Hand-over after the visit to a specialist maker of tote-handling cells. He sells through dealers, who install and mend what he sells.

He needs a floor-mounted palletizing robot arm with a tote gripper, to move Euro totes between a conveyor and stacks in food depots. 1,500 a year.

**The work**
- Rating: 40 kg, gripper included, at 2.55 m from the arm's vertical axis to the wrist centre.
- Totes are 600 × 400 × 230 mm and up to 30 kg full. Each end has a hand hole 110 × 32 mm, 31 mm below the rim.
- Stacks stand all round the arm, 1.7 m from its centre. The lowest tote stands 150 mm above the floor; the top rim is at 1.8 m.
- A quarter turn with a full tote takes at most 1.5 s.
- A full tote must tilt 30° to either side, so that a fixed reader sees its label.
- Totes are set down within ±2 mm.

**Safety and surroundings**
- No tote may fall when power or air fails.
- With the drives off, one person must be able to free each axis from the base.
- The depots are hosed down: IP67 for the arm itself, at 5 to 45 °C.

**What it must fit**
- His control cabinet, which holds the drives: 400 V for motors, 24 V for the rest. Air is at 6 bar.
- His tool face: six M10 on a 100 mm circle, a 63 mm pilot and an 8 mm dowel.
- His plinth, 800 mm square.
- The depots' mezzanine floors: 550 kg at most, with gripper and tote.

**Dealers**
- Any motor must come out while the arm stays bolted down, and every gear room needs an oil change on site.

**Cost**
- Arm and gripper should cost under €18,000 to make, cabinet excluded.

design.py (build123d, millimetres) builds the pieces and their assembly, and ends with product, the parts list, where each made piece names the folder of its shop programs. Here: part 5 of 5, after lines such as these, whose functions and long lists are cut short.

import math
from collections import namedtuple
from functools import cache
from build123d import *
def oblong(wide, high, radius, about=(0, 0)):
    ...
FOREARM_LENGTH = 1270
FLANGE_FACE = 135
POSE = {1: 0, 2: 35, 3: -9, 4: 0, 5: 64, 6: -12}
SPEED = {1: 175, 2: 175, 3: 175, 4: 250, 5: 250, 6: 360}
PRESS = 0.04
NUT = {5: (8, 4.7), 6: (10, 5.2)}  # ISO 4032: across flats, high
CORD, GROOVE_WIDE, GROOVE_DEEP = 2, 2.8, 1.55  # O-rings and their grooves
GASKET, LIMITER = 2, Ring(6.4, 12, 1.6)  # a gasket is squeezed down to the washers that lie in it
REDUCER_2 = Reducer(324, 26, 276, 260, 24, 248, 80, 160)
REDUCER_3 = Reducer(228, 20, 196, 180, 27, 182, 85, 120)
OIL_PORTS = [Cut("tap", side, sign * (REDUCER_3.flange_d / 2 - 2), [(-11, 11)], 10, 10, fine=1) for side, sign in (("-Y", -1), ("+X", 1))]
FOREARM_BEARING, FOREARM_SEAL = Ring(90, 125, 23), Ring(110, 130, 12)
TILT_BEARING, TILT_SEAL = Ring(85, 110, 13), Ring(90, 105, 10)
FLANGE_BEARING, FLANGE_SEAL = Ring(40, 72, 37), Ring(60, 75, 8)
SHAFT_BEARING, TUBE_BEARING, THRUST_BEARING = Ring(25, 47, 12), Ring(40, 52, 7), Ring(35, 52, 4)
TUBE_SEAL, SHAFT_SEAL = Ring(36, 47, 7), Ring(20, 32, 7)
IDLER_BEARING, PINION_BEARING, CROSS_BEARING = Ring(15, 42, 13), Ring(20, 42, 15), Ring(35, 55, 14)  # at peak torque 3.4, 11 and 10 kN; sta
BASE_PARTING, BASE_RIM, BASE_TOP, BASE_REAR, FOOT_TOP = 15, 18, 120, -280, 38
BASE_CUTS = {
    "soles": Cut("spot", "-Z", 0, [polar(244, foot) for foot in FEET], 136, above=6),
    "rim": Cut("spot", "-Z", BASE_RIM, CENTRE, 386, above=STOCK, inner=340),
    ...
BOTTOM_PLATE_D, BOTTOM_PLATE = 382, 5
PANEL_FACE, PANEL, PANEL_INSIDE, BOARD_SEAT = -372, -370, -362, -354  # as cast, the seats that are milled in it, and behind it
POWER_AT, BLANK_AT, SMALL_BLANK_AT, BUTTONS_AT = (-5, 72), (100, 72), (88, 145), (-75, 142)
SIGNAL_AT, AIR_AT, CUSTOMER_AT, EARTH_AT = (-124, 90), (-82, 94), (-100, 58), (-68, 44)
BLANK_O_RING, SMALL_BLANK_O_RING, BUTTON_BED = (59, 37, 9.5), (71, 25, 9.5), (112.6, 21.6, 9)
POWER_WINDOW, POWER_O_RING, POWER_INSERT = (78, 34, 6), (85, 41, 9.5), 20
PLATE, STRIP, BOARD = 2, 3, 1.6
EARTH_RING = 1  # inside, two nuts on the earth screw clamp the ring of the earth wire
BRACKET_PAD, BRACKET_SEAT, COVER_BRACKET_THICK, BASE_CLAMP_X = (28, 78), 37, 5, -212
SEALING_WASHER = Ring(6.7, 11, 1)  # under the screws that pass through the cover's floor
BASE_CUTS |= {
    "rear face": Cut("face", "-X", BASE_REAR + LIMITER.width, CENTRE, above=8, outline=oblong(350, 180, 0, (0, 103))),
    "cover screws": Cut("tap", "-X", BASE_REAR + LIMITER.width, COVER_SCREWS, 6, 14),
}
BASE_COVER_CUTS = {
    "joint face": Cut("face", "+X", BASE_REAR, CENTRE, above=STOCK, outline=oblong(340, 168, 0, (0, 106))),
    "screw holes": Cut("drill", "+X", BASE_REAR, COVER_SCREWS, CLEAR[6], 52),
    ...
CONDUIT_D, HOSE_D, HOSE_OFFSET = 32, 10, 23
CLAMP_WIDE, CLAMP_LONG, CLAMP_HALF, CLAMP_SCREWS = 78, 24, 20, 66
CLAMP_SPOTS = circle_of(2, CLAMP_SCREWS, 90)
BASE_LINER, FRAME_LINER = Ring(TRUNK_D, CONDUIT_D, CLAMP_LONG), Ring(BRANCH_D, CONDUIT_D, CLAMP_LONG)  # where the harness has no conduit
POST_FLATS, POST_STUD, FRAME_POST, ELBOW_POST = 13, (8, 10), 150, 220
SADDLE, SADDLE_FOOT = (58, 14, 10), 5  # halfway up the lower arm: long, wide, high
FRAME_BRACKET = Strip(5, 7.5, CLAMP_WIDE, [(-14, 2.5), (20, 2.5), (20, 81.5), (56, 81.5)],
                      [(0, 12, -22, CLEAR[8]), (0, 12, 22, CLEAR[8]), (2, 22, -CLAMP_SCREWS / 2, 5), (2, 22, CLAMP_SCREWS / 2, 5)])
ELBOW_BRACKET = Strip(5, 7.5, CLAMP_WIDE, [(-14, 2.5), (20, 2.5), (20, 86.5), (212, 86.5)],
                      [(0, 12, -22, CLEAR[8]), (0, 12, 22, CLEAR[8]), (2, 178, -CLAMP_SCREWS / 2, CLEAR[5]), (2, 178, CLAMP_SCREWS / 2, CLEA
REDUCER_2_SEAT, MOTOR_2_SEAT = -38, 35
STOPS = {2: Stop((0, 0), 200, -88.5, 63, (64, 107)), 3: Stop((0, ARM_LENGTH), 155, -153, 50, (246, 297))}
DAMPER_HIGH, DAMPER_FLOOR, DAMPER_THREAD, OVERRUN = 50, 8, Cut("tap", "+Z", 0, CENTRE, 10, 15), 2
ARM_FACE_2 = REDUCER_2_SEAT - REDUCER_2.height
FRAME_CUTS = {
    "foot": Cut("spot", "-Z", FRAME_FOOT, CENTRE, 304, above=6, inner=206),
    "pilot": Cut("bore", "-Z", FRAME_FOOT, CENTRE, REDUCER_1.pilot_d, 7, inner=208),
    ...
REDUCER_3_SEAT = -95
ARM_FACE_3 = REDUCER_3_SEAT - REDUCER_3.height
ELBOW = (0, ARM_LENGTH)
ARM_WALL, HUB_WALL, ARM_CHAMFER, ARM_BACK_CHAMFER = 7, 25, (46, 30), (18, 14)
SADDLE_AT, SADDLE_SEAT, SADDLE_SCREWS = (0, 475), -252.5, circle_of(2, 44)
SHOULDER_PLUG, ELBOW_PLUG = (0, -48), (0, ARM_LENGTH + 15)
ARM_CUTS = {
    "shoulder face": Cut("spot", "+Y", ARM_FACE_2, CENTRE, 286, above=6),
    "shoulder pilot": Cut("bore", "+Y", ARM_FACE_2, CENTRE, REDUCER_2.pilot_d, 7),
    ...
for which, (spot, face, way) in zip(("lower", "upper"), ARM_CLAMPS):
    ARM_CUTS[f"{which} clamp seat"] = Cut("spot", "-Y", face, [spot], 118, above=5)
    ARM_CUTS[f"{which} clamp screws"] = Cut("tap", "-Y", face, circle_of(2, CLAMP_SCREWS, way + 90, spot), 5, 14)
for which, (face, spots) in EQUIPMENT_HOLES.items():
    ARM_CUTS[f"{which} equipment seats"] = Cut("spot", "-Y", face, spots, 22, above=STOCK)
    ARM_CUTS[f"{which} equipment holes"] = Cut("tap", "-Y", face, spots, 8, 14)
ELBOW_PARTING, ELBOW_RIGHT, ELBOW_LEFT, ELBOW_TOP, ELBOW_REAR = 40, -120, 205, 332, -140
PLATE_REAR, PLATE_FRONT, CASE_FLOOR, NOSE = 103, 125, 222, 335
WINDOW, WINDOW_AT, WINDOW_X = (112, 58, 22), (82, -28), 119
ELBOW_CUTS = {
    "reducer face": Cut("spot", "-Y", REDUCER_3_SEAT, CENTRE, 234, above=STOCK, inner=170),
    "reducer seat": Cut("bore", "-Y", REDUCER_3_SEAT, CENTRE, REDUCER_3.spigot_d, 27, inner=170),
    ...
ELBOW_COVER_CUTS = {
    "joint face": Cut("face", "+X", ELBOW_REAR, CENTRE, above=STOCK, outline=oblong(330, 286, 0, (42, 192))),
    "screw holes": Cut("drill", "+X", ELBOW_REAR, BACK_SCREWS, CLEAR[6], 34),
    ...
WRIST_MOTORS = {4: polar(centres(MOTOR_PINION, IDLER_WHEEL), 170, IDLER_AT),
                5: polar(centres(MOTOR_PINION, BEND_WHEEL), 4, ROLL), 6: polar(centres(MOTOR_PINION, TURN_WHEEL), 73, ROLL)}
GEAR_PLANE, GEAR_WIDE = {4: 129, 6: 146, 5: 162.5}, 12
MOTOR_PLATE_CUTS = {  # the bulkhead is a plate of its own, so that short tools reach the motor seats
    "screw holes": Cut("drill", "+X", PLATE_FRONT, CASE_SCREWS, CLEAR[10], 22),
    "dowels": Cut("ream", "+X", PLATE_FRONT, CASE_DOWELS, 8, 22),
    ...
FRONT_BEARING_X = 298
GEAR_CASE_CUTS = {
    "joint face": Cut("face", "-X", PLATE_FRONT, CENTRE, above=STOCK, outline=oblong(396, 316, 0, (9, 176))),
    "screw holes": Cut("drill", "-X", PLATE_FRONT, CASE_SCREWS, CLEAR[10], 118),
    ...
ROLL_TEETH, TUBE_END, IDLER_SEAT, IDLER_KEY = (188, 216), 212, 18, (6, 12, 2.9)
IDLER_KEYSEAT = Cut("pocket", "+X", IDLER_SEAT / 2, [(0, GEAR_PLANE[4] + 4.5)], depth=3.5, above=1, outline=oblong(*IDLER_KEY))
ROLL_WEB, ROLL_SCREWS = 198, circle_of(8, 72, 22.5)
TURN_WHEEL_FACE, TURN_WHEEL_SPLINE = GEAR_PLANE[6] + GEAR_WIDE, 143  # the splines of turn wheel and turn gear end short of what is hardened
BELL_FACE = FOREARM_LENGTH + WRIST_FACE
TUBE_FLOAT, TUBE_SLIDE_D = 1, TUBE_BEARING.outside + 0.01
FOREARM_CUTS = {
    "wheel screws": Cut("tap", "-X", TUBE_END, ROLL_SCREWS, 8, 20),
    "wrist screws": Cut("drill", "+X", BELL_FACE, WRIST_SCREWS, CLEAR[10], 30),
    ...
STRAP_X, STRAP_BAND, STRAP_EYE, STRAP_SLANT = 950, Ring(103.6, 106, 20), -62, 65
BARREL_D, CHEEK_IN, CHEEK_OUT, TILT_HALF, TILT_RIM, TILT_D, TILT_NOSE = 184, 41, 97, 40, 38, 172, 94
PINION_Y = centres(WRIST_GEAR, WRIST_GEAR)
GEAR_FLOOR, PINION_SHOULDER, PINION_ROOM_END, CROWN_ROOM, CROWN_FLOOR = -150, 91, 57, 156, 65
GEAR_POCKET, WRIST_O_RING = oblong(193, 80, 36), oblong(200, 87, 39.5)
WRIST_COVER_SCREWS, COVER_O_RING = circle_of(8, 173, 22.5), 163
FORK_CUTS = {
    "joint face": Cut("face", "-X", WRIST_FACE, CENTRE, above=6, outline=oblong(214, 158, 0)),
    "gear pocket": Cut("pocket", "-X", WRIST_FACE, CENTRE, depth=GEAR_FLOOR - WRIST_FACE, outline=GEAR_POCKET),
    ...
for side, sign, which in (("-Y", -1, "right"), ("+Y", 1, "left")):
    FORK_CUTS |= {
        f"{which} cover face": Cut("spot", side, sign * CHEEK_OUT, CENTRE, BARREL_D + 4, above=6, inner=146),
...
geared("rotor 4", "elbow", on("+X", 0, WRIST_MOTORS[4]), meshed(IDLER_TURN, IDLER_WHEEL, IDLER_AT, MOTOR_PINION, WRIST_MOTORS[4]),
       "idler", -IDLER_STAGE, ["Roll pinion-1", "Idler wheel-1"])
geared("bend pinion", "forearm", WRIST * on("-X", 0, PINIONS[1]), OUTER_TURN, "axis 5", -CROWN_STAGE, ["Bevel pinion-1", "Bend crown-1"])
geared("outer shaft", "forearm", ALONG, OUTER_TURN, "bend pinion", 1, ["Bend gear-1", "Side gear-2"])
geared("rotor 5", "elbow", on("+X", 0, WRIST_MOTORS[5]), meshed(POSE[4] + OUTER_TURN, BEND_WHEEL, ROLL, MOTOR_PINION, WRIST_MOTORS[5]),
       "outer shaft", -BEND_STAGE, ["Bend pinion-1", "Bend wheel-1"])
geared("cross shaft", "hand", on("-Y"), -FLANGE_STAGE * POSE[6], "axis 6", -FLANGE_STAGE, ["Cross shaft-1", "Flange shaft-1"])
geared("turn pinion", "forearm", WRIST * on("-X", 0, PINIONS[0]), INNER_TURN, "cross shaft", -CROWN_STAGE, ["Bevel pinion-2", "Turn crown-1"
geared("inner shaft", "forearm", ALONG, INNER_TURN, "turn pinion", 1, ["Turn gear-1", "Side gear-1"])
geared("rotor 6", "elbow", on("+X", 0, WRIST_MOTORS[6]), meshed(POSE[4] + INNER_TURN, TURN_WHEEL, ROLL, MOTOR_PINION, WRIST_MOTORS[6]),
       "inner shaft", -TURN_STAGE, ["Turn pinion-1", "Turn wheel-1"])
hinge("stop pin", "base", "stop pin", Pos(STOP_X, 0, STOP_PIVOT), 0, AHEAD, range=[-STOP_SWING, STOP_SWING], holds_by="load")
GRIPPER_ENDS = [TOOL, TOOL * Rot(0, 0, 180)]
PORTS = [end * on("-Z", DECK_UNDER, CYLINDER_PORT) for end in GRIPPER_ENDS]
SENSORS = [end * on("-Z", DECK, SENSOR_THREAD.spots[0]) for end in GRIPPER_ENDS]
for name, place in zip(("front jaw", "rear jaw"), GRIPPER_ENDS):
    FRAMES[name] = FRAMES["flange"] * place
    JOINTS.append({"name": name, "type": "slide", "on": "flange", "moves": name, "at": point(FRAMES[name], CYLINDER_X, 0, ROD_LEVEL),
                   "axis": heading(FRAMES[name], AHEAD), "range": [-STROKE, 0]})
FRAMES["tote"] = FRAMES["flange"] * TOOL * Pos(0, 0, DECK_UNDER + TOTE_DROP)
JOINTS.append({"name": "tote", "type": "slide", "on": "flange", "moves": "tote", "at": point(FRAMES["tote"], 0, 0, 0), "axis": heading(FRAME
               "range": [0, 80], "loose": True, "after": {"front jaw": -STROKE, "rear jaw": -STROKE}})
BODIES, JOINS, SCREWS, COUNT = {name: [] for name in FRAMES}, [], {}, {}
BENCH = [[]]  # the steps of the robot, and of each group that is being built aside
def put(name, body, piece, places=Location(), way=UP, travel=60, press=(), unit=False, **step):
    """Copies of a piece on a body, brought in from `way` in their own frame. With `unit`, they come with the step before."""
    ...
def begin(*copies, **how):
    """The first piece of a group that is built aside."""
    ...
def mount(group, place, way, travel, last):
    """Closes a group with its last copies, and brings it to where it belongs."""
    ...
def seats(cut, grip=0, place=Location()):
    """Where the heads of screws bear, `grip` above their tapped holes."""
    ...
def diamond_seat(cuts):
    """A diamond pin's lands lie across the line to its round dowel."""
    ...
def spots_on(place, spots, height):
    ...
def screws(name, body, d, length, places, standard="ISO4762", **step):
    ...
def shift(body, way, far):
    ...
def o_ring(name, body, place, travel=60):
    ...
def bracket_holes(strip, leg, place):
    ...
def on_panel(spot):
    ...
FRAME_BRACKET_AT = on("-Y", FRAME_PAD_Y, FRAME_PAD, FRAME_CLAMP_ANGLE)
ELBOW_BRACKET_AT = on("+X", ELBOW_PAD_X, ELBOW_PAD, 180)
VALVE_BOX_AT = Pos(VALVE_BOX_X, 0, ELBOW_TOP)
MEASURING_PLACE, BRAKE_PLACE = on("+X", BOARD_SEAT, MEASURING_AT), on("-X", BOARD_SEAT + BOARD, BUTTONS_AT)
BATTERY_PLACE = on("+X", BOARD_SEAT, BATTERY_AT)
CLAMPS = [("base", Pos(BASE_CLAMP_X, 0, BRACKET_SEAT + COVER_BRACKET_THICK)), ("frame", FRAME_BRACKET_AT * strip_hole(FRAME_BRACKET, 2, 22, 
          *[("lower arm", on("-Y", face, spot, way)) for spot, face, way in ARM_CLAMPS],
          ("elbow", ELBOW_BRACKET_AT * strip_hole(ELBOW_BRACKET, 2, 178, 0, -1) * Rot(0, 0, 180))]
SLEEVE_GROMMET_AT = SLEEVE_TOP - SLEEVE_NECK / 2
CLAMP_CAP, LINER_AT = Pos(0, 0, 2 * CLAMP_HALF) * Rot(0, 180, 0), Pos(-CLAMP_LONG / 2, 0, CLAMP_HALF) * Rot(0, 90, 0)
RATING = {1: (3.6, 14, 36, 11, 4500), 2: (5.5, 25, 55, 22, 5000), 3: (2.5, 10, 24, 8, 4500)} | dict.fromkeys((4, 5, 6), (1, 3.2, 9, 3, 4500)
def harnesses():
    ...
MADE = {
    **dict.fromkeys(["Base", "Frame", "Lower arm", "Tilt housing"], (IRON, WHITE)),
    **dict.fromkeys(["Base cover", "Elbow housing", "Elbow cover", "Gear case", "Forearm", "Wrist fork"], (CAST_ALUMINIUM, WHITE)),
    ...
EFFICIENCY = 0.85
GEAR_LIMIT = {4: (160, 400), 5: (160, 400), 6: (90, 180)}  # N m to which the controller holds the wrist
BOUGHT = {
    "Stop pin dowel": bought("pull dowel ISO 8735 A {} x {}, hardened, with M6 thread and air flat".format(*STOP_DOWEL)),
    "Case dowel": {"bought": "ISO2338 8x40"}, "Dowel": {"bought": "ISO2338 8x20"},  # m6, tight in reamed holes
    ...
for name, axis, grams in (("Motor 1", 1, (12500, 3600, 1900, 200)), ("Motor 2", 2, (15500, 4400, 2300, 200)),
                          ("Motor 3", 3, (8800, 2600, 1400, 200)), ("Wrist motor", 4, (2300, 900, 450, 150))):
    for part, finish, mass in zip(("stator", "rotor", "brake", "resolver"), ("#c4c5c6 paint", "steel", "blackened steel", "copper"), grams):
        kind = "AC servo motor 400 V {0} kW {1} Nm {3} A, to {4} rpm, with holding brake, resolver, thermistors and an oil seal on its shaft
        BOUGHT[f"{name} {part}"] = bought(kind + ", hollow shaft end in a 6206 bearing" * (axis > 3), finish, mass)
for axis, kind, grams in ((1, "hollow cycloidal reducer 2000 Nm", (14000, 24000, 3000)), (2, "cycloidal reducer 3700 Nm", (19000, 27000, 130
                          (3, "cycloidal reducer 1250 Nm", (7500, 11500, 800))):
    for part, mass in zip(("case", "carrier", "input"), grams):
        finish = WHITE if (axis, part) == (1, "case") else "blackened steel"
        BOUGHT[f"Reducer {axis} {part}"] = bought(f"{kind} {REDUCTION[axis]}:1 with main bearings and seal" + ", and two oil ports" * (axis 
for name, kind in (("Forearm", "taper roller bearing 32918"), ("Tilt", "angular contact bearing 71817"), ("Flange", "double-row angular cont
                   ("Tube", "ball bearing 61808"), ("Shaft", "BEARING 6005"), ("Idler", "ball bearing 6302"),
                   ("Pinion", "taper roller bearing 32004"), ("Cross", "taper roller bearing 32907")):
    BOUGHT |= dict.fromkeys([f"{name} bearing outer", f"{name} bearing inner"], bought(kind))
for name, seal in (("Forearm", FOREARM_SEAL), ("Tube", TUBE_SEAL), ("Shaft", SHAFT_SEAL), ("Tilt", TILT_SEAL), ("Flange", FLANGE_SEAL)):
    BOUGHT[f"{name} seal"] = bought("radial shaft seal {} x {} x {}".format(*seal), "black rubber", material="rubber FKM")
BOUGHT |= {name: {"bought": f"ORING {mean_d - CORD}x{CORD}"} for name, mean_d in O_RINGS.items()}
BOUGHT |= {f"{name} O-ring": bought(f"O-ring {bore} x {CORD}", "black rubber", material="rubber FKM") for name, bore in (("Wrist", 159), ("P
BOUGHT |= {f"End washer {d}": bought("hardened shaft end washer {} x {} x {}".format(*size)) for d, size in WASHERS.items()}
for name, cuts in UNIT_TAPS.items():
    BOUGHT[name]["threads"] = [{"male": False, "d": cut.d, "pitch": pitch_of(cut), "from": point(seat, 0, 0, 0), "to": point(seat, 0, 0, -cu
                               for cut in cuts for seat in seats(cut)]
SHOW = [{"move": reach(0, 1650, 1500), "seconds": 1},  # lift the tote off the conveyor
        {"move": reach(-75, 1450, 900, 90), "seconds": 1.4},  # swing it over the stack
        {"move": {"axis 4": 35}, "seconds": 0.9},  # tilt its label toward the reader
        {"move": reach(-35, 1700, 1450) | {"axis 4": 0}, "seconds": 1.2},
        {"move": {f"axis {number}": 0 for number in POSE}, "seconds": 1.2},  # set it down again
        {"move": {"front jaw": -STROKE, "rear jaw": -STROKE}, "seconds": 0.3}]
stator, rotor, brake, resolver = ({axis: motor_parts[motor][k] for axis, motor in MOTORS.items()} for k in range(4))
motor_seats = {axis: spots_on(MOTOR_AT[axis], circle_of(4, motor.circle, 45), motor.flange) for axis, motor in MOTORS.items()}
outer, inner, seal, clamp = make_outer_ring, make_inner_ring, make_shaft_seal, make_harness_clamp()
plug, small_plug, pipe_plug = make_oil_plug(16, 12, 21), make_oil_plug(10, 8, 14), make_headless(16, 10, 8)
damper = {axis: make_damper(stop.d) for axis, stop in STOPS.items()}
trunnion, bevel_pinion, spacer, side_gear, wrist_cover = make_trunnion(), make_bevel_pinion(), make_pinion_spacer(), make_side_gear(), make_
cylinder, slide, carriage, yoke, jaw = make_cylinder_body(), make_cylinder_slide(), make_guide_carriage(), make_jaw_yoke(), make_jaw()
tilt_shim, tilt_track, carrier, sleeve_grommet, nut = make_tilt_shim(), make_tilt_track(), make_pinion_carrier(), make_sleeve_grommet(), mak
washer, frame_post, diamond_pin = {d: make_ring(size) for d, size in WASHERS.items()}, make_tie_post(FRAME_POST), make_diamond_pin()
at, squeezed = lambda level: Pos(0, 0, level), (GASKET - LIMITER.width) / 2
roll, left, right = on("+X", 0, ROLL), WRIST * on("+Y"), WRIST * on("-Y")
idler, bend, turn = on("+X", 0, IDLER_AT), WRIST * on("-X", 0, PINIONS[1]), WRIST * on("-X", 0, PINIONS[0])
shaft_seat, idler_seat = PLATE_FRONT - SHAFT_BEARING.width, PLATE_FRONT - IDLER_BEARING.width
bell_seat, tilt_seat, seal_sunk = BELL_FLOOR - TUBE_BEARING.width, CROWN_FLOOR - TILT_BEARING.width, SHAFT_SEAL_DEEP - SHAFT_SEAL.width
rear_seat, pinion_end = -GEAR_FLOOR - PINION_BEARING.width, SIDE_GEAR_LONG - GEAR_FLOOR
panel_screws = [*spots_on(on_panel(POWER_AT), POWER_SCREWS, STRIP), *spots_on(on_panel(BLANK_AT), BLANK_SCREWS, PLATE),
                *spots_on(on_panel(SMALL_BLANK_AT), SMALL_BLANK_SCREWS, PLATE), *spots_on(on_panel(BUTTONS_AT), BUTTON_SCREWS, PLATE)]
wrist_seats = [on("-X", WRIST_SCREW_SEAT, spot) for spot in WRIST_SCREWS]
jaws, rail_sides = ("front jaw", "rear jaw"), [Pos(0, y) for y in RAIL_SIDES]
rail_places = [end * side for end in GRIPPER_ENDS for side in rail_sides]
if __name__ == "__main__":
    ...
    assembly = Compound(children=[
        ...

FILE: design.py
        *put("Reducer 2 input", "rotor 2", make_reducer_input(2), at(-REDUCER_2_SEAT), unit=True),  # Reducer 2 input
        *screws("Reducer 2 screw", "frame", 10, 45, seats(FRAME_CUTS["reducer screws"], REDUCER_2.flange)),  # Reducer 2 screw
        *o_ring("Motor O-ring", "frame", MOTOR_AT[2]),  # Motor O-ring
        *put("Motor 2 stator", "frame", stator[2], MOTOR_AT[2], travel=120),  # Motor 2 stator
        *put("Motor 2 rotor", "rotor 2", rotor[2], OVER * at(MOTOR_2_SEAT), unit=True),  # Motor 2 rotor
        *put("Motor 2 brake", "frame", brake[2], MOTOR_AT[2], unit=True),  # Motor 2 brake
        *put("Motor 2 resolver", "frame", resolver[2], MOTOR_AT[2], unit=True),  # Motor 2 resolver
        *screws("Motor screw", "frame", 10, 35, motor_seats[2]),  # Motor screw
        *put("Oil plug", "frame", plug, seats(FRAME_CUTS["oil plug"]), travel=20),  # Oil plug
        *put("Oil plug", "frame", plug, seats(FRAME_CUTS["filler"]) + seats(FRAME_CUTS["oil plugs"]), travel=20),  # Oil plug
        *o_ring("Carrier 2 O-ring", "lower arm", on("-Y", ARM_FACE_2 + GROOVE_DEEP)),  # Carrier 2 O-ring
        *put("Lower arm", "lower arm", make_lower_arm(), way=RIGHT, travel=100),  # Lower arm
        *screws("Shoulder screw", "lower arm", 12, 60, seats(ARM_CUTS["shoulder ledge seats"])),  # Shoulder screw
        *screws("Inner shoulder screw", "lower arm", 12, 40, seats(ARM_CUTS["shoulder window seats"])),  # Inner shoulder screw
        *[copy for seat in damper_seats(STOPS[2]) for copy in put("Damper", "lower arm", damper[2], seat)],  # Damper
        *[copy for seat in damper_seats(STOPS[3]) for copy in put("Elbow damper", "lower arm", damper[3], seat)],  # Elbow damper
        *[copy for stop in STOPS.values() for seat in damper_seats(stop) for copy in screws("Damper screw", "lower arm", 10, 20, seat * at(DAMPER_FLOOR))],  # Damper screw
        *put("Arm pad", "lower arm", make_arm_pad(), seats(ARM_CUTS["pad screw"])),  # Arm pad
        *put("Pad bush", "lower arm", make_pad_bush(), seats(ARM_CUTS["pad screw"])),  # Pad bush
        *screws("Pad screw", "lower arm", 6, 12, seats(ARM_CUTS["pad screw"], 6)),  # Pad screw
        # ---- axis 3
        *begin("Elbow housing", "elbow", make_elbow_housing()),  # Elbow housing
        *o_ring("Reducer 3 O-ring", "elbow", REDUCER_AT[3]),  # Reducer 3 O-ring
        *put("Reducer 3 case", "elbow", make_reducer_case(3), REDUCER_AT[3], travel=120),  # Reducer 3 case
        *put("Reducer 3 carrier", "lower arm", make_reducer_carrier(3), on("-Y", REDUCER_3_SEAT, ELBOW), unit=True),  # Reducer 3 carrier
        *put("Reducer 3 input", "rotor 3", make_reducer_input(3), at(-REDUCER_3_SEAT), unit=True),  # Reducer 3 input
        *o_ring("Carrier 3 O-ring", "lower arm", on("-Y", ARM_FACE_3 + GROOVE_DEEP, ELBOW)),  # Carrier 3 O-ring
        *mount("elbow", FRAMES["elbow"], LEFT, 100, screws("Reducer 3 screw", "elbow", 8, 35, seats(ELBOW_CUTS["reducer screws"], REDUCER_3.flange))),  # Reducer 3 screw
        *screws("Elbow screw", "lower arm", 10, 50, seats(ARM_CUTS["elbow ledge seats"])),  # Elbow screw
        *screws("Inner elbow screw", "lower arm", 10, 40, seats(ARM_CUTS["elbow window seats"])),  # Inner elbow screw
        *put("Pipe plug", "lower arm", pipe_plug, [on("-Y", ARM_FACE_2 - HUB_WALL, SHOULDER_PLUG), on("-Y", ARM_FACE_3 - HUB_WALL, ELBOW_PLUG)], travel=110),  # Pipe plug
        *[copy for port in OIL_PORTS for copy in put("Elbow oil plug", "elbow", small_plug, seats(port, 0, REDUCER_AT[3]), travel=12)],  # Elbow oil plug
        *o_ring("Motor 3 O-ring", "elbow", MOTOR_AT[3]),  # Motor 3 O-ring
        *put("Motor 3 stator", "elbow", stator[3], MOTOR_AT[3], travel=330),  # Motor 3 stator
        *put("Motor 3 rotor", "rotor 3", rotor[3], OVER * at(REDUCER_3_SEAT + REDUCER_3.spigot), unit=True),  # Motor 3 rotor
        *put("Motor 3 brake", "elbow", brake[3], MOTOR_AT[3], unit=True),  # Motor 3 brake
        *put("Motor 3 resolver", "elbow", resolver[3], MOTOR_AT[3], unit=True),  # Motor 3 resolver
        *screws("Motor 3 screw", "elbow", 8, 30, motor_seats[3]),  # Motor 3 screw
        # ---- gears on the motor plate. Each is pressed into its bearing first; the plate is warmed to 80 C, so that the outer rings slide in by hand
        *put("Case dowel", "elbow", make_dowel(8, 40), seats(ELBOW_CUTS["dowel"], -9), press="Elbow housing"),  # Case dowel
        *put("Diamond pin", "elbow", diamond_pin, diamond_seat(ELBOW_CUTS), press="Elbow housing"),  # Diamond pin
        *put("Motor plate", "elbow", make_motor_plate(), way=AHEAD),  # Motor plate
        *begin("Idler shaft", "idler", make_idler_shaft()),  # Idler shaft
        *put("Idler key", "idler", make_idler_key(), seats(IDLER_KEYSEAT, -IDLER_KEYSEAT.depth)),  # Idler key
        *put("Idler wheel", "idler", make_idler_wheel(), way=DOWN, press="Idler shaft"),  # Idler wheel
        *put("Idler bearing outer", "elbow", outer(IDLER_BEARING), idler * at(idler_seat), DOWN, press="Motor plate"),  # Idler bearing outer
        *mount("idler", FRAMES["idler"], UP, 60, put("Idler bearing inner", "idler", inner(IDLER_BEARING), at(idler_seat), press="Idler shaft", unit=True)),  # Idler bearing inner
        *begin("Turn wheel", "inner shaft", make_turn_wheel()),  # Turn wheel
        *put("Shaft bearing outer", "elbow", outer(SHAFT_BEARING), roll * at(shaft_seat), DOWN, press="Motor plate"),  # Shaft bearing outer
        *mount("turn wheel", FRAMES["inner shaft"], UP, 130, put("Shaft bearing inner", "inner shaft", inner(SHAFT_BEARING), at(shaft_seat), press="Turn wheel", unit=True)),  # Shaft bearing inner
        *put("Thrust bearing", "inner shaft", make_ring(THRUST_BEARING), at(TURN_WHEEL_FACE)),  # Thrust bearing
        # ---- axis 4
        *begin("Gear case", "elbow", make_gear_case()),  # Gear case
        *put("Diamond pin", "elbow", diamond_pin, diamond_seat(GEAR_CASE_CUTS), press="Gear case"),  # Diamond pin
        *put("Idler bearing outer", "elbow", outer(IDLER_BEARING), idler * at(CASE_FLOOR), DOWN, 120, "Gear case"),  # Idler bearing outer
        *put("Idler bearing inner", "idler", inner(IDLER_BEARING), at(CASE_FLOOR), press="Idler shaft", unit=True),  # Idler bearing inner
        *put("Forearm bearing outer", "elbow", outer(FOREARM_BEARING), roll * at(CASE_FLOOR), DOWN, 130, "Gear case"),  # Forearm bearing outer
        *put("Forearm bearing inner", "forearm", inner(FOREARM_BEARING), ALONG * at(CASE_FLOOR), press="Forearm", unit=True),  # Forearm bearing inner
        *put("Forearm bearing outer", "elbow", outer(FOREARM_BEARING), roll * at(FRONT_BEARING_X + FOREARM_BEARING.width) * OVER, DOWN, press="Gear case"),  # Forearm bearing outer
        *put("Forearm bearing inner", "forearm", inner(FOREARM_BEARING), ALONG * at(FRONT_BEARING_X), press="Forearm", unit=True),  # Forearm bearing inner
        *put("Forearm seal", "elbow", seal(FOREARM_SEAL), roll * at(NOSE - FOREARM_SEAL.width), press="Gear case"),  # Forearm seal
        *begin("Forearm", "forearm", make_forearm()),  # Forearm
        *put("Tube seal", "forearm", seal(TUBE_SEAL), on("+X", TUBE_END + TUBE_BEARING.width + TUBE_FLOAT + 1), DOWN, press="Forearm"),  # Tube seal
        *put("Tube seal", "forearm", seal(TUBE_SEAL), on("-X", bell_seat - 1), DOWN, press="Forearm"),  # Tube seal
        *mount("tube", FRAMES["forearm"], AHEAD, 140, put("Seal track", "forearm", make_seal_track(), ALONG, DOWN, 130, "Forearm")),  # Seal track
        *put("Forearm shim", "forearm", make_forearm_shim(), ALONG, DOWN, 110),  # Forearm shim
        *put("Roll wheel", "forearm", make_roll_wheel(), ALONG, DOWN, 110),  # Roll wheel
        *screws("Wheel screw", "forearm", 8, 30, seats(FOREARM_CUTS["wheel screws"], TUBE_END - ROLL_WEB)),  # Wheel screw
        # ---- bend wheel and bend gear bring their bearings with them; the front seat is warmed likewise
        *begin("Bend wheel", "outer shaft", make_bend_wheel()),  # Bend wheel
        *put("Tube bearing outer", "forearm", outer(TUBE_BEARING), ALONG * at(TUBE_END)),  # Tube bearing outer
        *mount("bend wheel", FRAMES["outer shaft"], DOWN, 110, put("Tube bearing inner", "outer shaft", inner(TUBE_BEARING), at(TUBE_END), press="Bend wheel", unit=True)),  # Tube bearing inner
        *put("Outer shaft", "outer shaft", make_outer_shaft(), travel=950),  # Outer shaft
        *begin("Bend gear", "outer shaft", make_bend_gear(), at(FOREARM_LENGTH)),  # Bend gear
        *put("Tube bearing outer", "forearm", outer(TUBE_BEARING), ALONG * at(bell_seat), DOWN, press="Forearm"),  # Tube bearing outer
        *mount("bend gear", FRAMES["outer shaft"], UP, 60, put("Tube bearing inner", "outer shaft", inner(TUBE_BEARING), at(bell_seat), press="Bend gear", unit=True)),  # Tube bearing inner
        *mount("forearm", FRAMES["elbow"], AHEAD, 130, put("Shaft seal", "outer shaft", seal(SHAFT_SEAL, 2 * PRESS), at(GEAR_PLANE[5] + seal_sunk), DOWN, press="Bend wheel")),  # Shaft seal
        *screws("Case screw", "elbow", 10, 110, seats(GEAR_CASE_CUTS["screw seats"])),  # Case screw
        *put("Oil plug", "elbow", plug, seats(GEAR_CASE_CUTS["oil plugs"])[1], travel=20),  # Oil plug
        *put("Pipe plug", "elbow", pipe_plug, seats(GEAR_CASE_CUTS["drain plug"], -1), travel=20),  # Pipe plug
        *put("Relief valve", "elbow", make_fitting(16, 19, 14, 16, 4), seats(GEAR_CASE_CUTS["oil plugs"])[0], travel=20),  # Relief valve
        *put("Inner shaft", "inner shaft", make_inner_shaft(), travel=990),  # Inner shaft
        *put("Shaft seal", "outer shaft", seal(SHAFT_SEAL, 2 * PRESS), at(FOREARM_LENGTH + BEND_GEAR_TEETH[1] - seal_sunk) * OVER, DOWN, press="Bend gear"),  # Shaft seal
        *put("Dowel", "forearm", make_dowel(8, 20), seats(FOREARM_CUTS["dowel"], -10), press="Forearm"),  # Dowel
        *put("Diamond pin", "forearm", diamond_pin, diamond_seat(FOREARM_CUTS), press="Forearm"),  # Diamond pin
        # ---- wrist: axis 6 in the tilt housing
        *begin("Wrist fork", "forearm", make_wrist_fork(), WRIST),  # Wrist fork
        *begin("Tilt housing", "hand", make_tilt_housing()),  # Tilt housing
        *put("Flange shaft", "flange", make_flange_shaft(), travel=90),  # Flange shaft
        *put("Flange shim", "flange", make_flange_shim()),  # Flange shim
        *put("Flange bearing outer", "hand", outer(FLANGE_BEARING), ALONG * at(FLANGE_SEAT), press="Tilt housing"),  # Flange bearing outer
        *put("Flange bearing inner", "flange", inner(FLANGE_BEARING), at(FLANGE_SEAT), press="Tool flange", unit=True),  # Flange bearing inner
        *o_ring("Nose O-ring", "hand", on("+X", TILT_NOSE)),  # Nose O-ring
        *put("Nose cap", "hand", make_nose_cap(), ALONG),  # Nose cap
        *screws("Cap screw", "hand", 5, 16, seats(NOSE_CAP_CUTS["counterbores"], 0, ALONG)),  # Cap screw
        *put("Flange seal", "hand", seal(FLANGE_SEAL), ALONG * at(CAP_FACE - FLANGE_SEAL.width), press="Nose cap"),  # Flange seal
        *put("Tool flange", "flange", make_tool_flange()),  # Tool flange
        *put("End washer 12", "flange", washer[12], at(FLANGE_WEB)),  # End washer 12
        *mount("hand", FRAMES["hand"], AHEAD, 200, screws("Flange screw", "flange", 12, 30, at(FLANGE_WEB + WASHERS[12].width))),  # Flange screw
        # ---- wrist: axis 5 on the left, the cross drive on the right
        *put("Tilt seal", "forearm", seal(TILT_SEAL), left * at(tilt_seat - 1) * OVER, DOWN, press="Wrist fork"),  # Tilt seal
        *put("Tilt track", "hand", tilt_track, on("+Y")),  # Tilt track
        *begin("Trunnion", "hand", trunnion, on("+Y"), press="Tilt track"),  # Trunnion
        *put("Tilt shim", "hand", tilt_shim, on("+Y"), DOWN),  # Tilt shim
        *put("Tilt bearing outer", "forearm", outer(TILT_BEARING), left * at(tilt_seat), DOWN, press="Wrist fork"),  # Tilt bearing outer
        *mount("trunnion", FRAMES["hand"], LEFT, 80, put("Tilt bearing inner", "hand", inner(TILT_BEARING), on("+Y", tilt_seat), press="Trunnion", unit=True)),  # Tilt bearing inner
        *put("Bend crown", "hand", make_bend_crown(), on("+Y", PINION_Y)),  # Bend crown
        *put("Crown dowel", "hand", make_dowel(*CROWN_DOWEL), seats(TILT_CUTS["crown dowels"], CROWN_BACK - TILT_HALF - CROWN_DOWEL[1]), travel=80, press="Tilt housing"),  # Crown dowel
        *screws("Crown screw", "hand", 6, 65, seats(TILT_CUTS["left trunnion screws"], CROWN_BACK - TILT_HALF)),  # Crown screw
        *put("Tilt seal", "forearm", seal(TILT_SEAL), right * at(tilt_seat - 1) * OVER, DOWN, press="Wrist fork"),  # Tilt seal
        *put("Tilt track", "hand", tilt_track, on("-Y")),  # Tilt track
        *begin("Trunnion", "hand", trunnion, on("-Y"), press="Tilt track"),  # Trunnion
        *put("Tilt shim", "hand", tilt_shim, on("-Y"), DOWN),  # Tilt shim
        *put("Tilt bearing outer", "forearm", outer(TILT_BEARING), right * at(tilt_seat), DOWN, press="Wrist fork"),  # Tilt bearing outer
        *put("Tilt bearing inner", "hand", inner(TILT_BEARING), on("-Y", -tilt_seat), press="Trunnion", unit=True),  # Tilt bearing inner
        *put("Cross bearing outer", "hand", outer(CROSS_BEARING), on("-Y") * at(CROSS_SEATS[0]), DOWN, press="Trunnion"),  # Cross bearing outer
        *put("Cross bearing inner", "cross shaft", inner(CROSS_BEARING), at(CROSS_SEATS[0]), press="Turn crown", unit=True),  # Cross bearing inner
        *put("Cross spacer", "cross shaft", make_cross_spacer()),  # Cross spacer
        *put("Cross bearing outer", "hand", outer(CROSS_BEARING), on("-Y") * at(CROSS_SEATS[1] + CROSS_BEARING.width) * OVER, DOWN, press="Trunnion"),  # Cross bearing outer
        *put("Cross bearing inner", "cross shaft", inner(CROSS_BEARING), at(CROSS_SEATS[1]), press="Turn crown", unit=True),  # Cross bearing inner
        *put("Cross shim", "cross shaft", make_cross_shim(), way=DOWN),  # Cross shim
        *mount("cross drive", FRAMES["hand"], RIGHT, 100, put("Cross shaft", "cross shaft", make_cross_shaft(), way=DOWN)),  # Cross shaft
        *screws("Trunnion screw", "hand", 6, 45, seats(TRUNNION_CUTS["counterbores"], 0, on("-Y"))),  # Trunnion screw
        *put("Crown shim", "cross shaft", make_crown_shim()),  # Crown shim
        *put("Turn crown", "cross shaft", make_turn_crown(), at(PINION_Y), travel=70),  # Turn crown
        *put("End washer 10", "cross shaft", washer[10], at(CROWN_WEB)),  # End washer 10
        *screws("Cross screw", "cross shaft", 10, 25, at(CROWN_WEB + WASHERS[10].width)),  # Cross screw
        # ---- wrist: the two pinions and their spur gears
        *begin("Bevel pinion", "bend pinion", bevel_pinion),  # Bevel pinion
        *put("Pinion bearing outer", "forearm", outer(PINION_BEARING), bend * at(PINION_SHOULDER), travel=110),  # Pinion bearing outer
        *put("Pinion bearing inner", "bend pinion", inner(PINION_BEARING), at(PINION_SHOULDER), press="Bevel pinion", unit=True),  # Pinion bearing inner
        *put("Pinion spacer", "bend pinion", spacer, travel=100),  # Pinion spacer
        *put("Pinion carrier", "forearm", carrier, bend, UP, 100, ["Pinion bearing outer", "Wrist fork"]),  # Pinion carrier
        *put("Pinion bearing outer", "forearm", outer(PINION_BEARING), bend * at(-GEAR_FLOOR) * OVER, DOWN, press="Pinion carrier"),  # Pinion bearing outer
        *mount("bend pinion", FRAMES["bend pinion"], UP, 140, put("Pinion bearing inner", "bend pinion", inner(PINION_BEARING), at(rear_seat), press="Bevel pinion", unit=True)),  # Pinion bearing inner
        *begin("Bevel pinion", "turn pinion", bevel_pinion),  # Bevel pinion
        *put("Pinion bearing outer", "forearm", outer(PINION_BEARING), turn * at(PINION_SHOULDER), travel=110),  # Pinion bearing outer
        *put("Pinion bearing inner", "turn pinion", inner(PINION_BEARING), at(PINION_SHOULDER), press="Bevel pinion", unit=True),  # Pinion bearing inner
        *put("Pinion spacer", "turn pinion", spacer, travel=100),  # Pinion spacer
        *put("Pinion carrier", "forearm", carrier, turn, UP, 100, ["Pinion bearing outer", "Wrist fork"]),  # Pinion carrier
        *put("Pinion bearing outer", "forearm", outer(PINION_BEARING), turn * at(-GEAR_FLOOR) * OVER, DOWN, press="Pinion carrier"),  # Pinion bearing outer
        *mount("turn pinion", FRAMES["turn pinion"], UP, 140, put("Pinion bearing inner", "turn pinion", inner(PINION_BEARING), at(rear_seat), press="Bevel pinion", unit=True)),  # Pinion bearing inner
        # ---- wrist: the turn gear is pressed through the retainer into its bearing, and all three go into the warmed fork
        *begin("Turn gear", "inner shaft", make_turn_gear(), at(FOREARM_LENGTH)),  # Turn gear
        *put("Bearing retainer", "forearm", make_bearing_retainer(), WRIST * on("-X", GEAR_FLOOR), DOWN),  # Bearing retainer
        *put("Shaft bearing outer", "forearm", outer(SHAFT_BEARING), WRIST * on("+X", GEAR_FLOOR), press="Wrist fork"),  # Shaft bearing outer
        *mount("turn gear", FRAMES["inner shaft"], DOWN, 80, put("Shaft bearing inner", "inner shaft", inner(SHAFT_BEARING), at(FOREARM_LENGTH + GEAR_FLOOR), press="Turn gear", unit=True)),  # Shaft bearing inner
        *screws("Retainer screw", "forearm", 5, 12, seats(FORK_CUTS["retainer screws"], STRIP, WRIST)),  # Retainer screw
        *put("Thrust bearing", "inner shaft", make_ring(THRUST_BEARING), at(FOREARM_LENGTH + TURN_GEAR_TEETH[0]) * OVER),  # Thrust bearing
        *put("Side gear", "turn pinion", side_gear, at(-GEAR_FLOOR)),  # Side gear
        *put("End washer 8", "turn pinion", washer[8], at(pinion_end)),  # End washer 8
        *screws("End screw", "turn pinion", 8, 20, at(pinion_end + WASHERS[8].width)),  # End screw
        *put("Side gear", "bend pinion", side_gear, at(pinion_end) * OVER, DOWN),  # Side gear
        *put("End washer 8", "bend pinion", washer[8], at(pinion_end)),  # End washer 8
        *screws("End screw", "bend pinion", 8, 20, at(pinion_end + WASHERS[8].width)),  # End screw
        *[copy for side in (left, right) for copy in o_ring("Cover O-ring", "forearm", side * at(CHEEK_OUT - GROOVE_DEEP))],  # Cover O-ring
        *[copy for side in (left, right) for copy in put("Wrist cover", "forearm", wrist_cover, side)],  # Wrist cover
        *[copy for side in (left, right) for copy in screws("Wrist cover screw", "forearm", 4, 10, spots_on(side, WRIST_COVER_SCREWS, CHEEK_OUT + STRIP), "ISO7380")],  # Wrist cover screw
        *put("Oil plug", "forearm", plug, seats(FORK_CUTS["oil plug"], 0, WRIST), travel=20),  # Oil plug
        *mount("wrist", FRAMES["forearm"], AHEAD, 80, put("Wrist O-ring", "forearm", make_laid_o_ring(WRIST_O_RING), on("-X", BELL_FACE + GROOVE_DEEP / 2))),  # Wrist O-ring
        *screws("Wrist screw", "forearm", 10, 45, wrist_seats[::3], path=[shift("forearm", BEHIND, 100), shift("forearm", RIGHT, 260)]),  # Wrist screw
        *screws("Wrist screw", "forearm", 10, 45, wrist_seats[1:3], path=[shift("forearm", BEHIND, 100), shift("forearm", LEFT, 260)]),  # Wrist screw
        # ---- motors 4, 5 and 6
        *[copy for axis in WRIST_MOTORS for copy in o_ring("Wrist motor O-ring", "elbow", MOTOR_AT[axis])],  # Wrist motor O-ring
        *begin("Wrist motor stator", "elbow", stator[4], MOTOR_AT[4]),  # Wrist motor stator
        *put("Wrist motor rotor", "rotor 4", rotor[4], at(PLATE_REAR) * OVER, unit=True),  # Wrist motor rotor
        *put("Wrist motor brake", "elbow", brake[4], MOTOR_AT[4], unit=True),  # Wrist motor brake
        *put("Wrist motor resolver", "elbow", resolver[4], MOTOR_AT[4], unit=True),  # Wrist motor resolver
        *mount("motor 4", FRAMES["elbow"], BEHIND, 330, put("Roll pinion", "rotor 4", make_roll_pinion(), press="Wrist motor rotor")),  # Roll pinion
        *begin("Wrist motor stator", "elbow", stator[5], MOTOR_AT[5]),  # Wrist motor stator
        *put("Wrist motor rotor", "rotor 5", rotor[5], at(PLATE_REAR) * OVER, unit=True),  # Wrist motor rotor
        *put("Wrist motor brake", "elbow", brake[5], MOTOR_AT[5], unit=True),  # Wrist motor brake
        *put("Wrist motor resolver", "elbow", resolver[5], MOTOR_AT[5], unit=True),  # Wrist motor resolver
        *mount("motor 5", FRAMES["elbow"], BEHIND, 330, put("Bend pinion", "rotor 5", make_bend_pinion(), press="Wrist motor rotor")),  # Bend pinion
        *begin("Wrist motor stator", "elbow", stator[6], MOTOR_AT[6]),  # Wrist motor stator
        *put("Wrist motor rotor", "rotor 6", rotor[6], at(PLATE_REAR) * OVER, unit=True),  # Wrist motor rotor
        *put("Wrist motor brake", "elbow", brake[6], MOTOR_AT[6], unit=True),  # Wrist motor brake
        *put("Wrist motor resolver", "elbow", resolver[6], MOTOR_AT[6], unit=True),  # Wrist motor resolver
        *mount("motor 6", FRAMES["elbow"], BEHIND, 330, put("Turn pinion", "rotor 6", make_turn_pinion(), press="Wrist motor rotor")),  # Turn pinion
        *screws("Wrist motor screw", "elbow", 6, 20, motor_seats[4] + motor_seats[5] + motor_seats[6]),  # Wrist motor screw
        # ---- what holds the harness
        *[copy for name in ("upright posts", "level post") for copy in put("Frame tie post", "frame", frame_post, seats(FRAME_CUTS[name]), travel=15)],  # Frame tie post

        *put("Elbow tie post", "elbow", make_tie_post(ELBOW_POST), seats(MOTOR_PLATE_CUTS["tie posts"]), travel=260),  # Elbow tie post
        *put("Tie saddle", "lower arm", make_tie_saddle(), on("-Y", SADDLE_SEAT, SADDLE_AT)),  # Tie saddle
        *screws("Plate screw", "lower arm", 5, 10, seats(ARM_CUTS["saddle screws"], SADDLE_FOOT), "ISO7380"),  # Plate screw
        *put("Frame bracket", "frame", make_frame_bracket(), FRAME_BRACKET_AT),  # Frame bracket
        *screws("Bracket screw", "frame", 8, 16, bracket_holes(FRAME_BRACKET, 0, FRAME_BRACKET_AT)),  # Bracket screw
        *put("Elbow bracket", "elbow", make_elbow_bracket(), ELBOW_BRACKET_AT),  # Elbow bracket
        *screws("Bracket screw", "elbow", 8, 16, bracket_holes(ELBOW_BRACKET, 0, ELBOW_BRACKET_AT)),  # Bracket screw
        *[copy for body, place in CLAMPS[1:4] for copy in put("Harness clamp", body, clamp, place)],  # Harness clamp
        # ---- with harness and air line laid
        *put("Frame liner", "frame", make_ring(FRAME_LINER), CLAMPS[1][1] * LINER_AT, BEHIND),  # Frame liner
        *[copy for body, place in CLAMPS[1:4] for copy in put("Harness clamp", body, clamp, place * CLAMP_CAP, DOWN)],  # Harness clamp
        *[copy for body, place in CLAMPS[1:4] for copy in screws("Clamp screw", body, 5, 45, spots_on(place, CLAMP_SPOTS, 2 * CLAMP_HALF))],  # Clamp screw
        *put("Harness clamp", "elbow", clamp, CLAMPS[4][1], BEHIND, 40),  # Harness clamp
        *put("Harness clamp", "elbow", clamp, CLAMPS[4][1] * CLAMP_CAP, DOWN, 20),  # Harness clamp
        *screws("Clamp bolt", "elbow", 5, 50, spots_on(CLAMPS[4][1] * OVER, CLAMP_SPOTS, ELBOW_BRACKET.thickness)),  # Clamp bolt
        *put("Clamp nut", "elbow", make_nut(5), spots_on(CLAMPS[4][1], CLAMP_SPOTS, 2 * CLAMP_HALF), travel=15),  # Clamp nut
        *o_ring("Bottom O-ring", "base", on("-Z", BASE_RIM + GROOVE_DEEP)),  # Bottom O-ring
        *put("Bottom plate", "base", make_bottom_plate(), at(BASE_RIM - BOTTOM_PLATE), DOWN),  # Bottom plate
        *screws("Bottom screw", "base", 5, 12, seats(BASE_CUTS["bottom plate screws"], BOTTOM_PLATE), "ISO7380"),  # Bottom screw
        *put("Sleeve grommet", "frame", sleeve_grommet, at(SLEEVE_GROMMET_AT) * Rot(90, 0, 0), LEFT, 30),  # Sleeve grommet
        *put("Sleeve grommet", "frame", sleeve_grommet, at(SLEEVE_GROMMET_AT) * Rot(-90, 0, 0), RIGHT, 30),  # Sleeve grommet
        *put("Lower grommet", "elbow", make_lower_grommet(), Pos(WINDOW_X, *WINDOW_AT), AHEAD, 30),  # Lower grommet
        *put("Upper grommet", "elbow", make_upper_grommet(), Pos(WINDOW_X, *WINDOW_AT), AHEAD, 30),  # Upper grommet
        # ---- covers, boards and sockets
        *put("Base gasket", "base", make_base_gasket(), on("+X", BASE_REAR - squeezed), DOWN),  # Base gasket
        *put("Gasket washer", "base", make_ring(LIMITER), seats(BASE_CUTS["cover screws"])),  # Gasket washer
        *begin("Base cover", "base", make_base_cover()),  # Base cover
        *put("Power O-ring", "base", make_laid_o_ring(oblong(*POWER_O_RING)), on_panel(POWER_AT) * at(-GROOVE_DEEP / 2)),  # Power O-ring
        *put("Power socket", "base", make_power_socket(), on_panel(POWER_AT)),  # Power socket
        *put("Customer O-ring", "base", make_laid_o_ring(oblong(*BLANK_O_RING)), on_panel(BLANK_AT) * at(-GROOVE_DEEP / 2)),  # Customer O-ring
        *put("Fieldbus O-ring", "base", make_laid_o_ring(oblong(*SMALL_BLANK_O_RING)), on_panel(SMALL_BLANK_AT) * at(-GROOVE_DEEP / 2)),  # Fieldbus O-ring
        *put("Customer plate", "base", make_customer_plate(), on_panel(BLANK_AT)),  # Customer plate
        *put("Fieldbus plate", "base", make_fieldbus_plate(), on_panel(SMALL_BLANK_AT)),  # Fieldbus plate
        *put("Button strip", "base", make_button_strip(), on_panel(BUTTONS_AT) * at(-LIMITER.width)),  # Button strip
        *put("Button plate", "base", make_button_plate(), on_panel(BUTTONS_AT)),  # Button plate
        *screws("Panel screw", "base", 4, 10, panel_screws, "ISO7380"),  # Panel screw
        *put("Signal socket", "base", make_fitting(20, 27, 23, 24, 18), on_panel(SIGNAL_AT), travel=20),  # Signal socket
        *put("Customer socket", "base", make_fitting(16, 19, 12, 15, 8), on_panel(CUSTOMER_AT), travel=20),  # Customer socket
        *put("Air inlet", "base", make_fitting(16, 19, 16, 26, HOSE_D), on_panel(AIR_AT), travel=20),  # Air inlet
        *screws("Earth screw", "base", 6, 20, on_panel(EARTH_AT)),  # Earth screw
        *put("Earth nut", "base", nut, on("+X", PANEL_INSIDE, EARTH_AT), travel=90),  # Earth nut
        *put("Earth nut", "base", nut, on("+X", PANEL_INSIDE + NUT[6][1] + EARTH_RING, EARTH_AT), travel=90),  # Earth nut
        *put("Measuring board", "base", make_measuring_board(), MEASURING_PLACE, travel=90),  # Measuring board
        *put("Brake board", "base", make_brake_board(), BRAKE_PLACE, DOWN, 90),  # Brake board
        *put("Battery", "base", make_battery(), BATTERY_PLACE, travel=90),  # Battery
        *screws("Board screw", "base", 3, 8, seats(BASE_COVER_CUTS["post threads"], BOARD)),  # Board screw
        *put("Cover bracket", "base", make_cover_bracket(), at(BRACKET_SEAT), AHEAD),  # Cover bracket
        *put("Sealing washer", "base", make_ring(SEALING_WASHER), seats(BASE_COVER_CUTS["bracket screw seats"])),  # Sealing washer
        *screws("Cover bracket screw", "base", 6, 16, seats(BASE_COVER_CUTS["bracket screw seats"], SEALING_WASHER.width), "ISO7380"),  # Cover bracket screw
        *put("Harness clamp", "base", clamp, CLAMPS[0][1]),  # Harness clamp
        *put("Base liner", "base", make_ring(BASE_LINER), CLAMPS[0][1] * LINER_AT, BEHIND),  # Base liner
        *put("Harness clamp", "base", clamp, CLAMPS[0][1] * CLAMP_CAP, DOWN),  # Harness clamp
        *mount("base cover", Location(), BEHIND, 120, screws("Clamp screw", "base", 5, 45, spots_on(CLAMPS[0][1], CLAMP_SPOTS, 2 * CLAMP_HALF))),  # Clamp screw
        *screws("Base cover screw", "base", 6, 60, seats(BASE_COVER_CUTS["counterbores"])),  # Base cover screw
        *o_ring("Side O-ring", "elbow", on("+Y", ELBOW_LEFT - GROOVE_DEEP)),  # Side O-ring
        *put("Side cover", "elbow", make_side_cover(), on("+Y", ELBOW_LEFT)),  # Side cover
        *screws("Plate screw", "elbow", 5, 10, seats(ELBOW_CUTS["side cover screws"], STRIP), "ISO7380"),  # Plate screw
        *put("Elbow gasket", "elbow", make_elbow_gasket(), on("+X", ELBOW_REAR - squeezed), DOWN),  # Elbow gasket
        *put("Gasket washer", "elbow", make_ring(LIMITER), seats(ELBOW_CUTS["cover screws"])),  # Gasket washer
        *begin("Elbow cover", "elbow", make_elbow_cover()),  # Elbow cover
        *mount("elbow cover", FRAMES["elbow"], BEHIND, 60, put("Customer outlet", "elbow", make_fitting(20, 27, 22, 12, 16), seats(ELBOW_COVER_CUTS["outlet"]), travel=20)),  # Customer outlet
        *screws("Elbow cover screw", "elbow", 6, 20, seats(ELBOW_COVER_CUTS["screw seats"])),  # Elbow cover screw
        # ---- valve box and gripper
        *put("Hose strap", "forearm", make_hose_strap(), Pos(STRAP_X, 0, 0), RIGHT, 130),  # Hose strap
        *put("Valve box", "elbow", make_valve_box(), VALVE_BOX_AT),  # Valve box
        *screws("Box screw", "elbow", 8, 16, seats(ELBOW_CUTS["equipment holes"], VALVE_BOX_WALL)),  # Box screw
        *put("Valve", "elbow", make_valve(), VALVE_BOX_AT * at(10), RIGHT, 140),  # Valve
        *screws("Valve screw", "elbow", 4, 50, seats(UNIT_TAPS["Valve box"][0], VALVE[2], VALVE_BOX_AT)),  # Valve screw
        *put("Valve box door", "elbow", make_valve_box_door(), VALVE_BOX_AT, RIGHT),  # Valve box door
        *put("Door screw", "elbow", make_door_screw(), seats(UNIT_TAPS["Valve box"][1], 10, VALVE_BOX_AT), travel=25),  # Door screw
        *put("Dowel", "flange", make_dowel(8, 20), seats(TOOL_FLANGE_CUTS["dowel"], -10), press="Tool flange"),  # Dowel
        *put("Swivel core", "flange", make_swivel_core(), at(FLANGE_FACE)),  # Swivel core
        *put("Swivel ring", "hand", make_swivel_ring(), on("+X", FLANGE_FACE), unit=True),  # Swivel ring
        *put("Swivel stay", "hand", make_swivel_stay(), ALONG, AHEAD),  # Swivel stay
        *screws("Stay screw", "hand", 5, 10, [ALONG * strip_hole(SWIVEL_STAY, *hole[:3], -1) for hole in SWIVEL_STAY.holes], "ISO7380"),  # Stay screw
        *put("Gripper riser", "flange", make_gripper_riser(), TOOL * at(SWIVEL_HIGH)),  # Gripper riser
        *screws("Tool screw", "flange", 10, 50, seats(TOOL_FLANGE_CUTS["tool screws"], SWIVEL_HIGH + RISER[2])),  # Tool screw
        *put("Gripper deck", "flange", make_gripper_deck(), TOOL * at(DECK)),  # Gripper deck
        *screws("Deck screw", "flange", 5, 10, spots_on(TOOL, RISER_SCREWS, DECK_UNDER)),  # Deck screw
        *put("Tote guide", "flange", make_tote_guide(), spots_on(TOOL, GUIDES, DECK_UNDER)),  # Tote guide
        *screws("Gripper screw", "flange", 6, 16, [TOOL * on("-Z", DECK, spot) for spot in GUIDES], "ISO7380"),  # Gripper screw
        *put("Cylinder body", "flange", cylinder, GRIPPER_ENDS),  # Cylinder body
        *[copy for body in jaws for copy in put("Cylinder slide", body, slide, on("+X", JOINT_SEAT, (0, ROD_LEVEL)), unit=True)],  # Cylinder slide
        *screws("Gripper screw", "flange", 6, 16, [seat for end in GRIPPER_ENDS for seat in seats(UNIT_TAPS["Cylinder body"][0], DECK_THICK, end)], "ISO7380"),  # Gripper screw
        *put("Air tee", "flange", make_air_fitting(tee=True), PORTS[0], travel=20),  # Air tee
        *put("Air elbow", "flange", make_air_fitting(tee=False), PORTS[1], travel=20),  # Air elbow
        *put("Guide rail", "flange", make_guide_rail(), rail_places),  # Guide rail
        *[copy for body in jaws for copy in put("Guide carriage", body, carriage, rail_sides, unit=True)],  # Guide carriage
        *screws("Rail screw", "flange", 4, 12, [seat for place in rail_places for seat in seats(UNIT_TAPS["Guide rail"][0], DECK_THICK, place)], "ISO7380"),  # Rail screw
        *[copy for body in jaws for copy in put("Jaw yoke", body, yoke, way=AHEAD)],  # Jaw yoke
        *[copy for body in jaws for copy in screws("Yoke screw", body, 3, 20, seats(YOKE_CUTS["counterbores"]))],  # Yoke screw
        *[copy for body in jaws for copy in put("Jaw", body, jaw, way=AHEAD)],  # Jaw
        *[copy for body in jaws for copy in screws("Jaw screw", body, 6, 16, seats(YOKE_CUTS["jaw screws"], JAW.thickness), "ISO7380")],  # Jaw screw
        *put("Jaw sensor", "flange", make_jaw_sensor(), SENSORS, travel=25),  # Jaw sensor
        *put("Tote", "tote", make_tote(), travel=80, aside={copy: shift(body, BEHIND, STROKE) for body in jaws for copy in BODIES[body]}),  # Tote
    ])

    torque = {axis: [round(RATIO[axis] * EFFICIENCY * value, -1) for value in RATING[axis][1:3]] for axis in POSE} | GEAR_LIMIT
    product = {
        "name": "Six-axis handling robot, 40 kg at 2.55 m, with tote gripper",
        "yearly": 1500,
        "pieces": {name: {"folder": name.lower().replace(" ", "_"), "material": material, "finish": finish} for name, (material, finish) in MADE.items()} | BOUGHT | SCREWS,
        "bodies": BODIES,
        "joins": JOINS + [["Hose strap-1", "Forearm-1", "clamp"], ["Frame liner-1", "Harness clamp-1", "clamp"], ["Base liner-1", "Harness clamp-9", "clamp"]],
        "joints": JOINTS,
        "couples": COUPLES,
        "followers": [{"joint": "stop pin", "between": ["Stop pin-1", "Frame-1"], "pushed": True}],
        # Motor 6 turns with axis 4 as well as with axis 5
        "drives": [{"joint": f"axis {axis}", "by": [name.format("stator"), name.format("rotor")], "rated": torque[axis][0], "peak": torque[axis][1],
                    "speed": SPEED[axis], "brake": True} | ({"with": f"axis {axis - 1}"} if axis > 4 else {}) for axis, name in MOTOR_NAMES.items()]
        + [{"joint": name, "by": [f"Cylinder body-{k}", f"Cylinder slide-{k}"], "rated": 40, "peak": 100, "speed": 200} for k, name in ((1, "front jaw"), (2, "rear jaw"))],
        "tools": [{"on": "Tool flange-1", "at": point(FRAMES["flange"], 0, 0, FLANGE_FACE), "payload_kg": 40}],
        "harnesses": harnesses(),
        "order": BENCH[0],
        "show": SHOW,
        "stands": False,
        "mounted": ["Base-1"],
        # The IP number is the arm's; it does not hold for valve box and gripper
        "spec": {"mates": [["Tool flange-1", "PCD 100"]], "ip": 67, "grams": 450000 + 15000},
    }
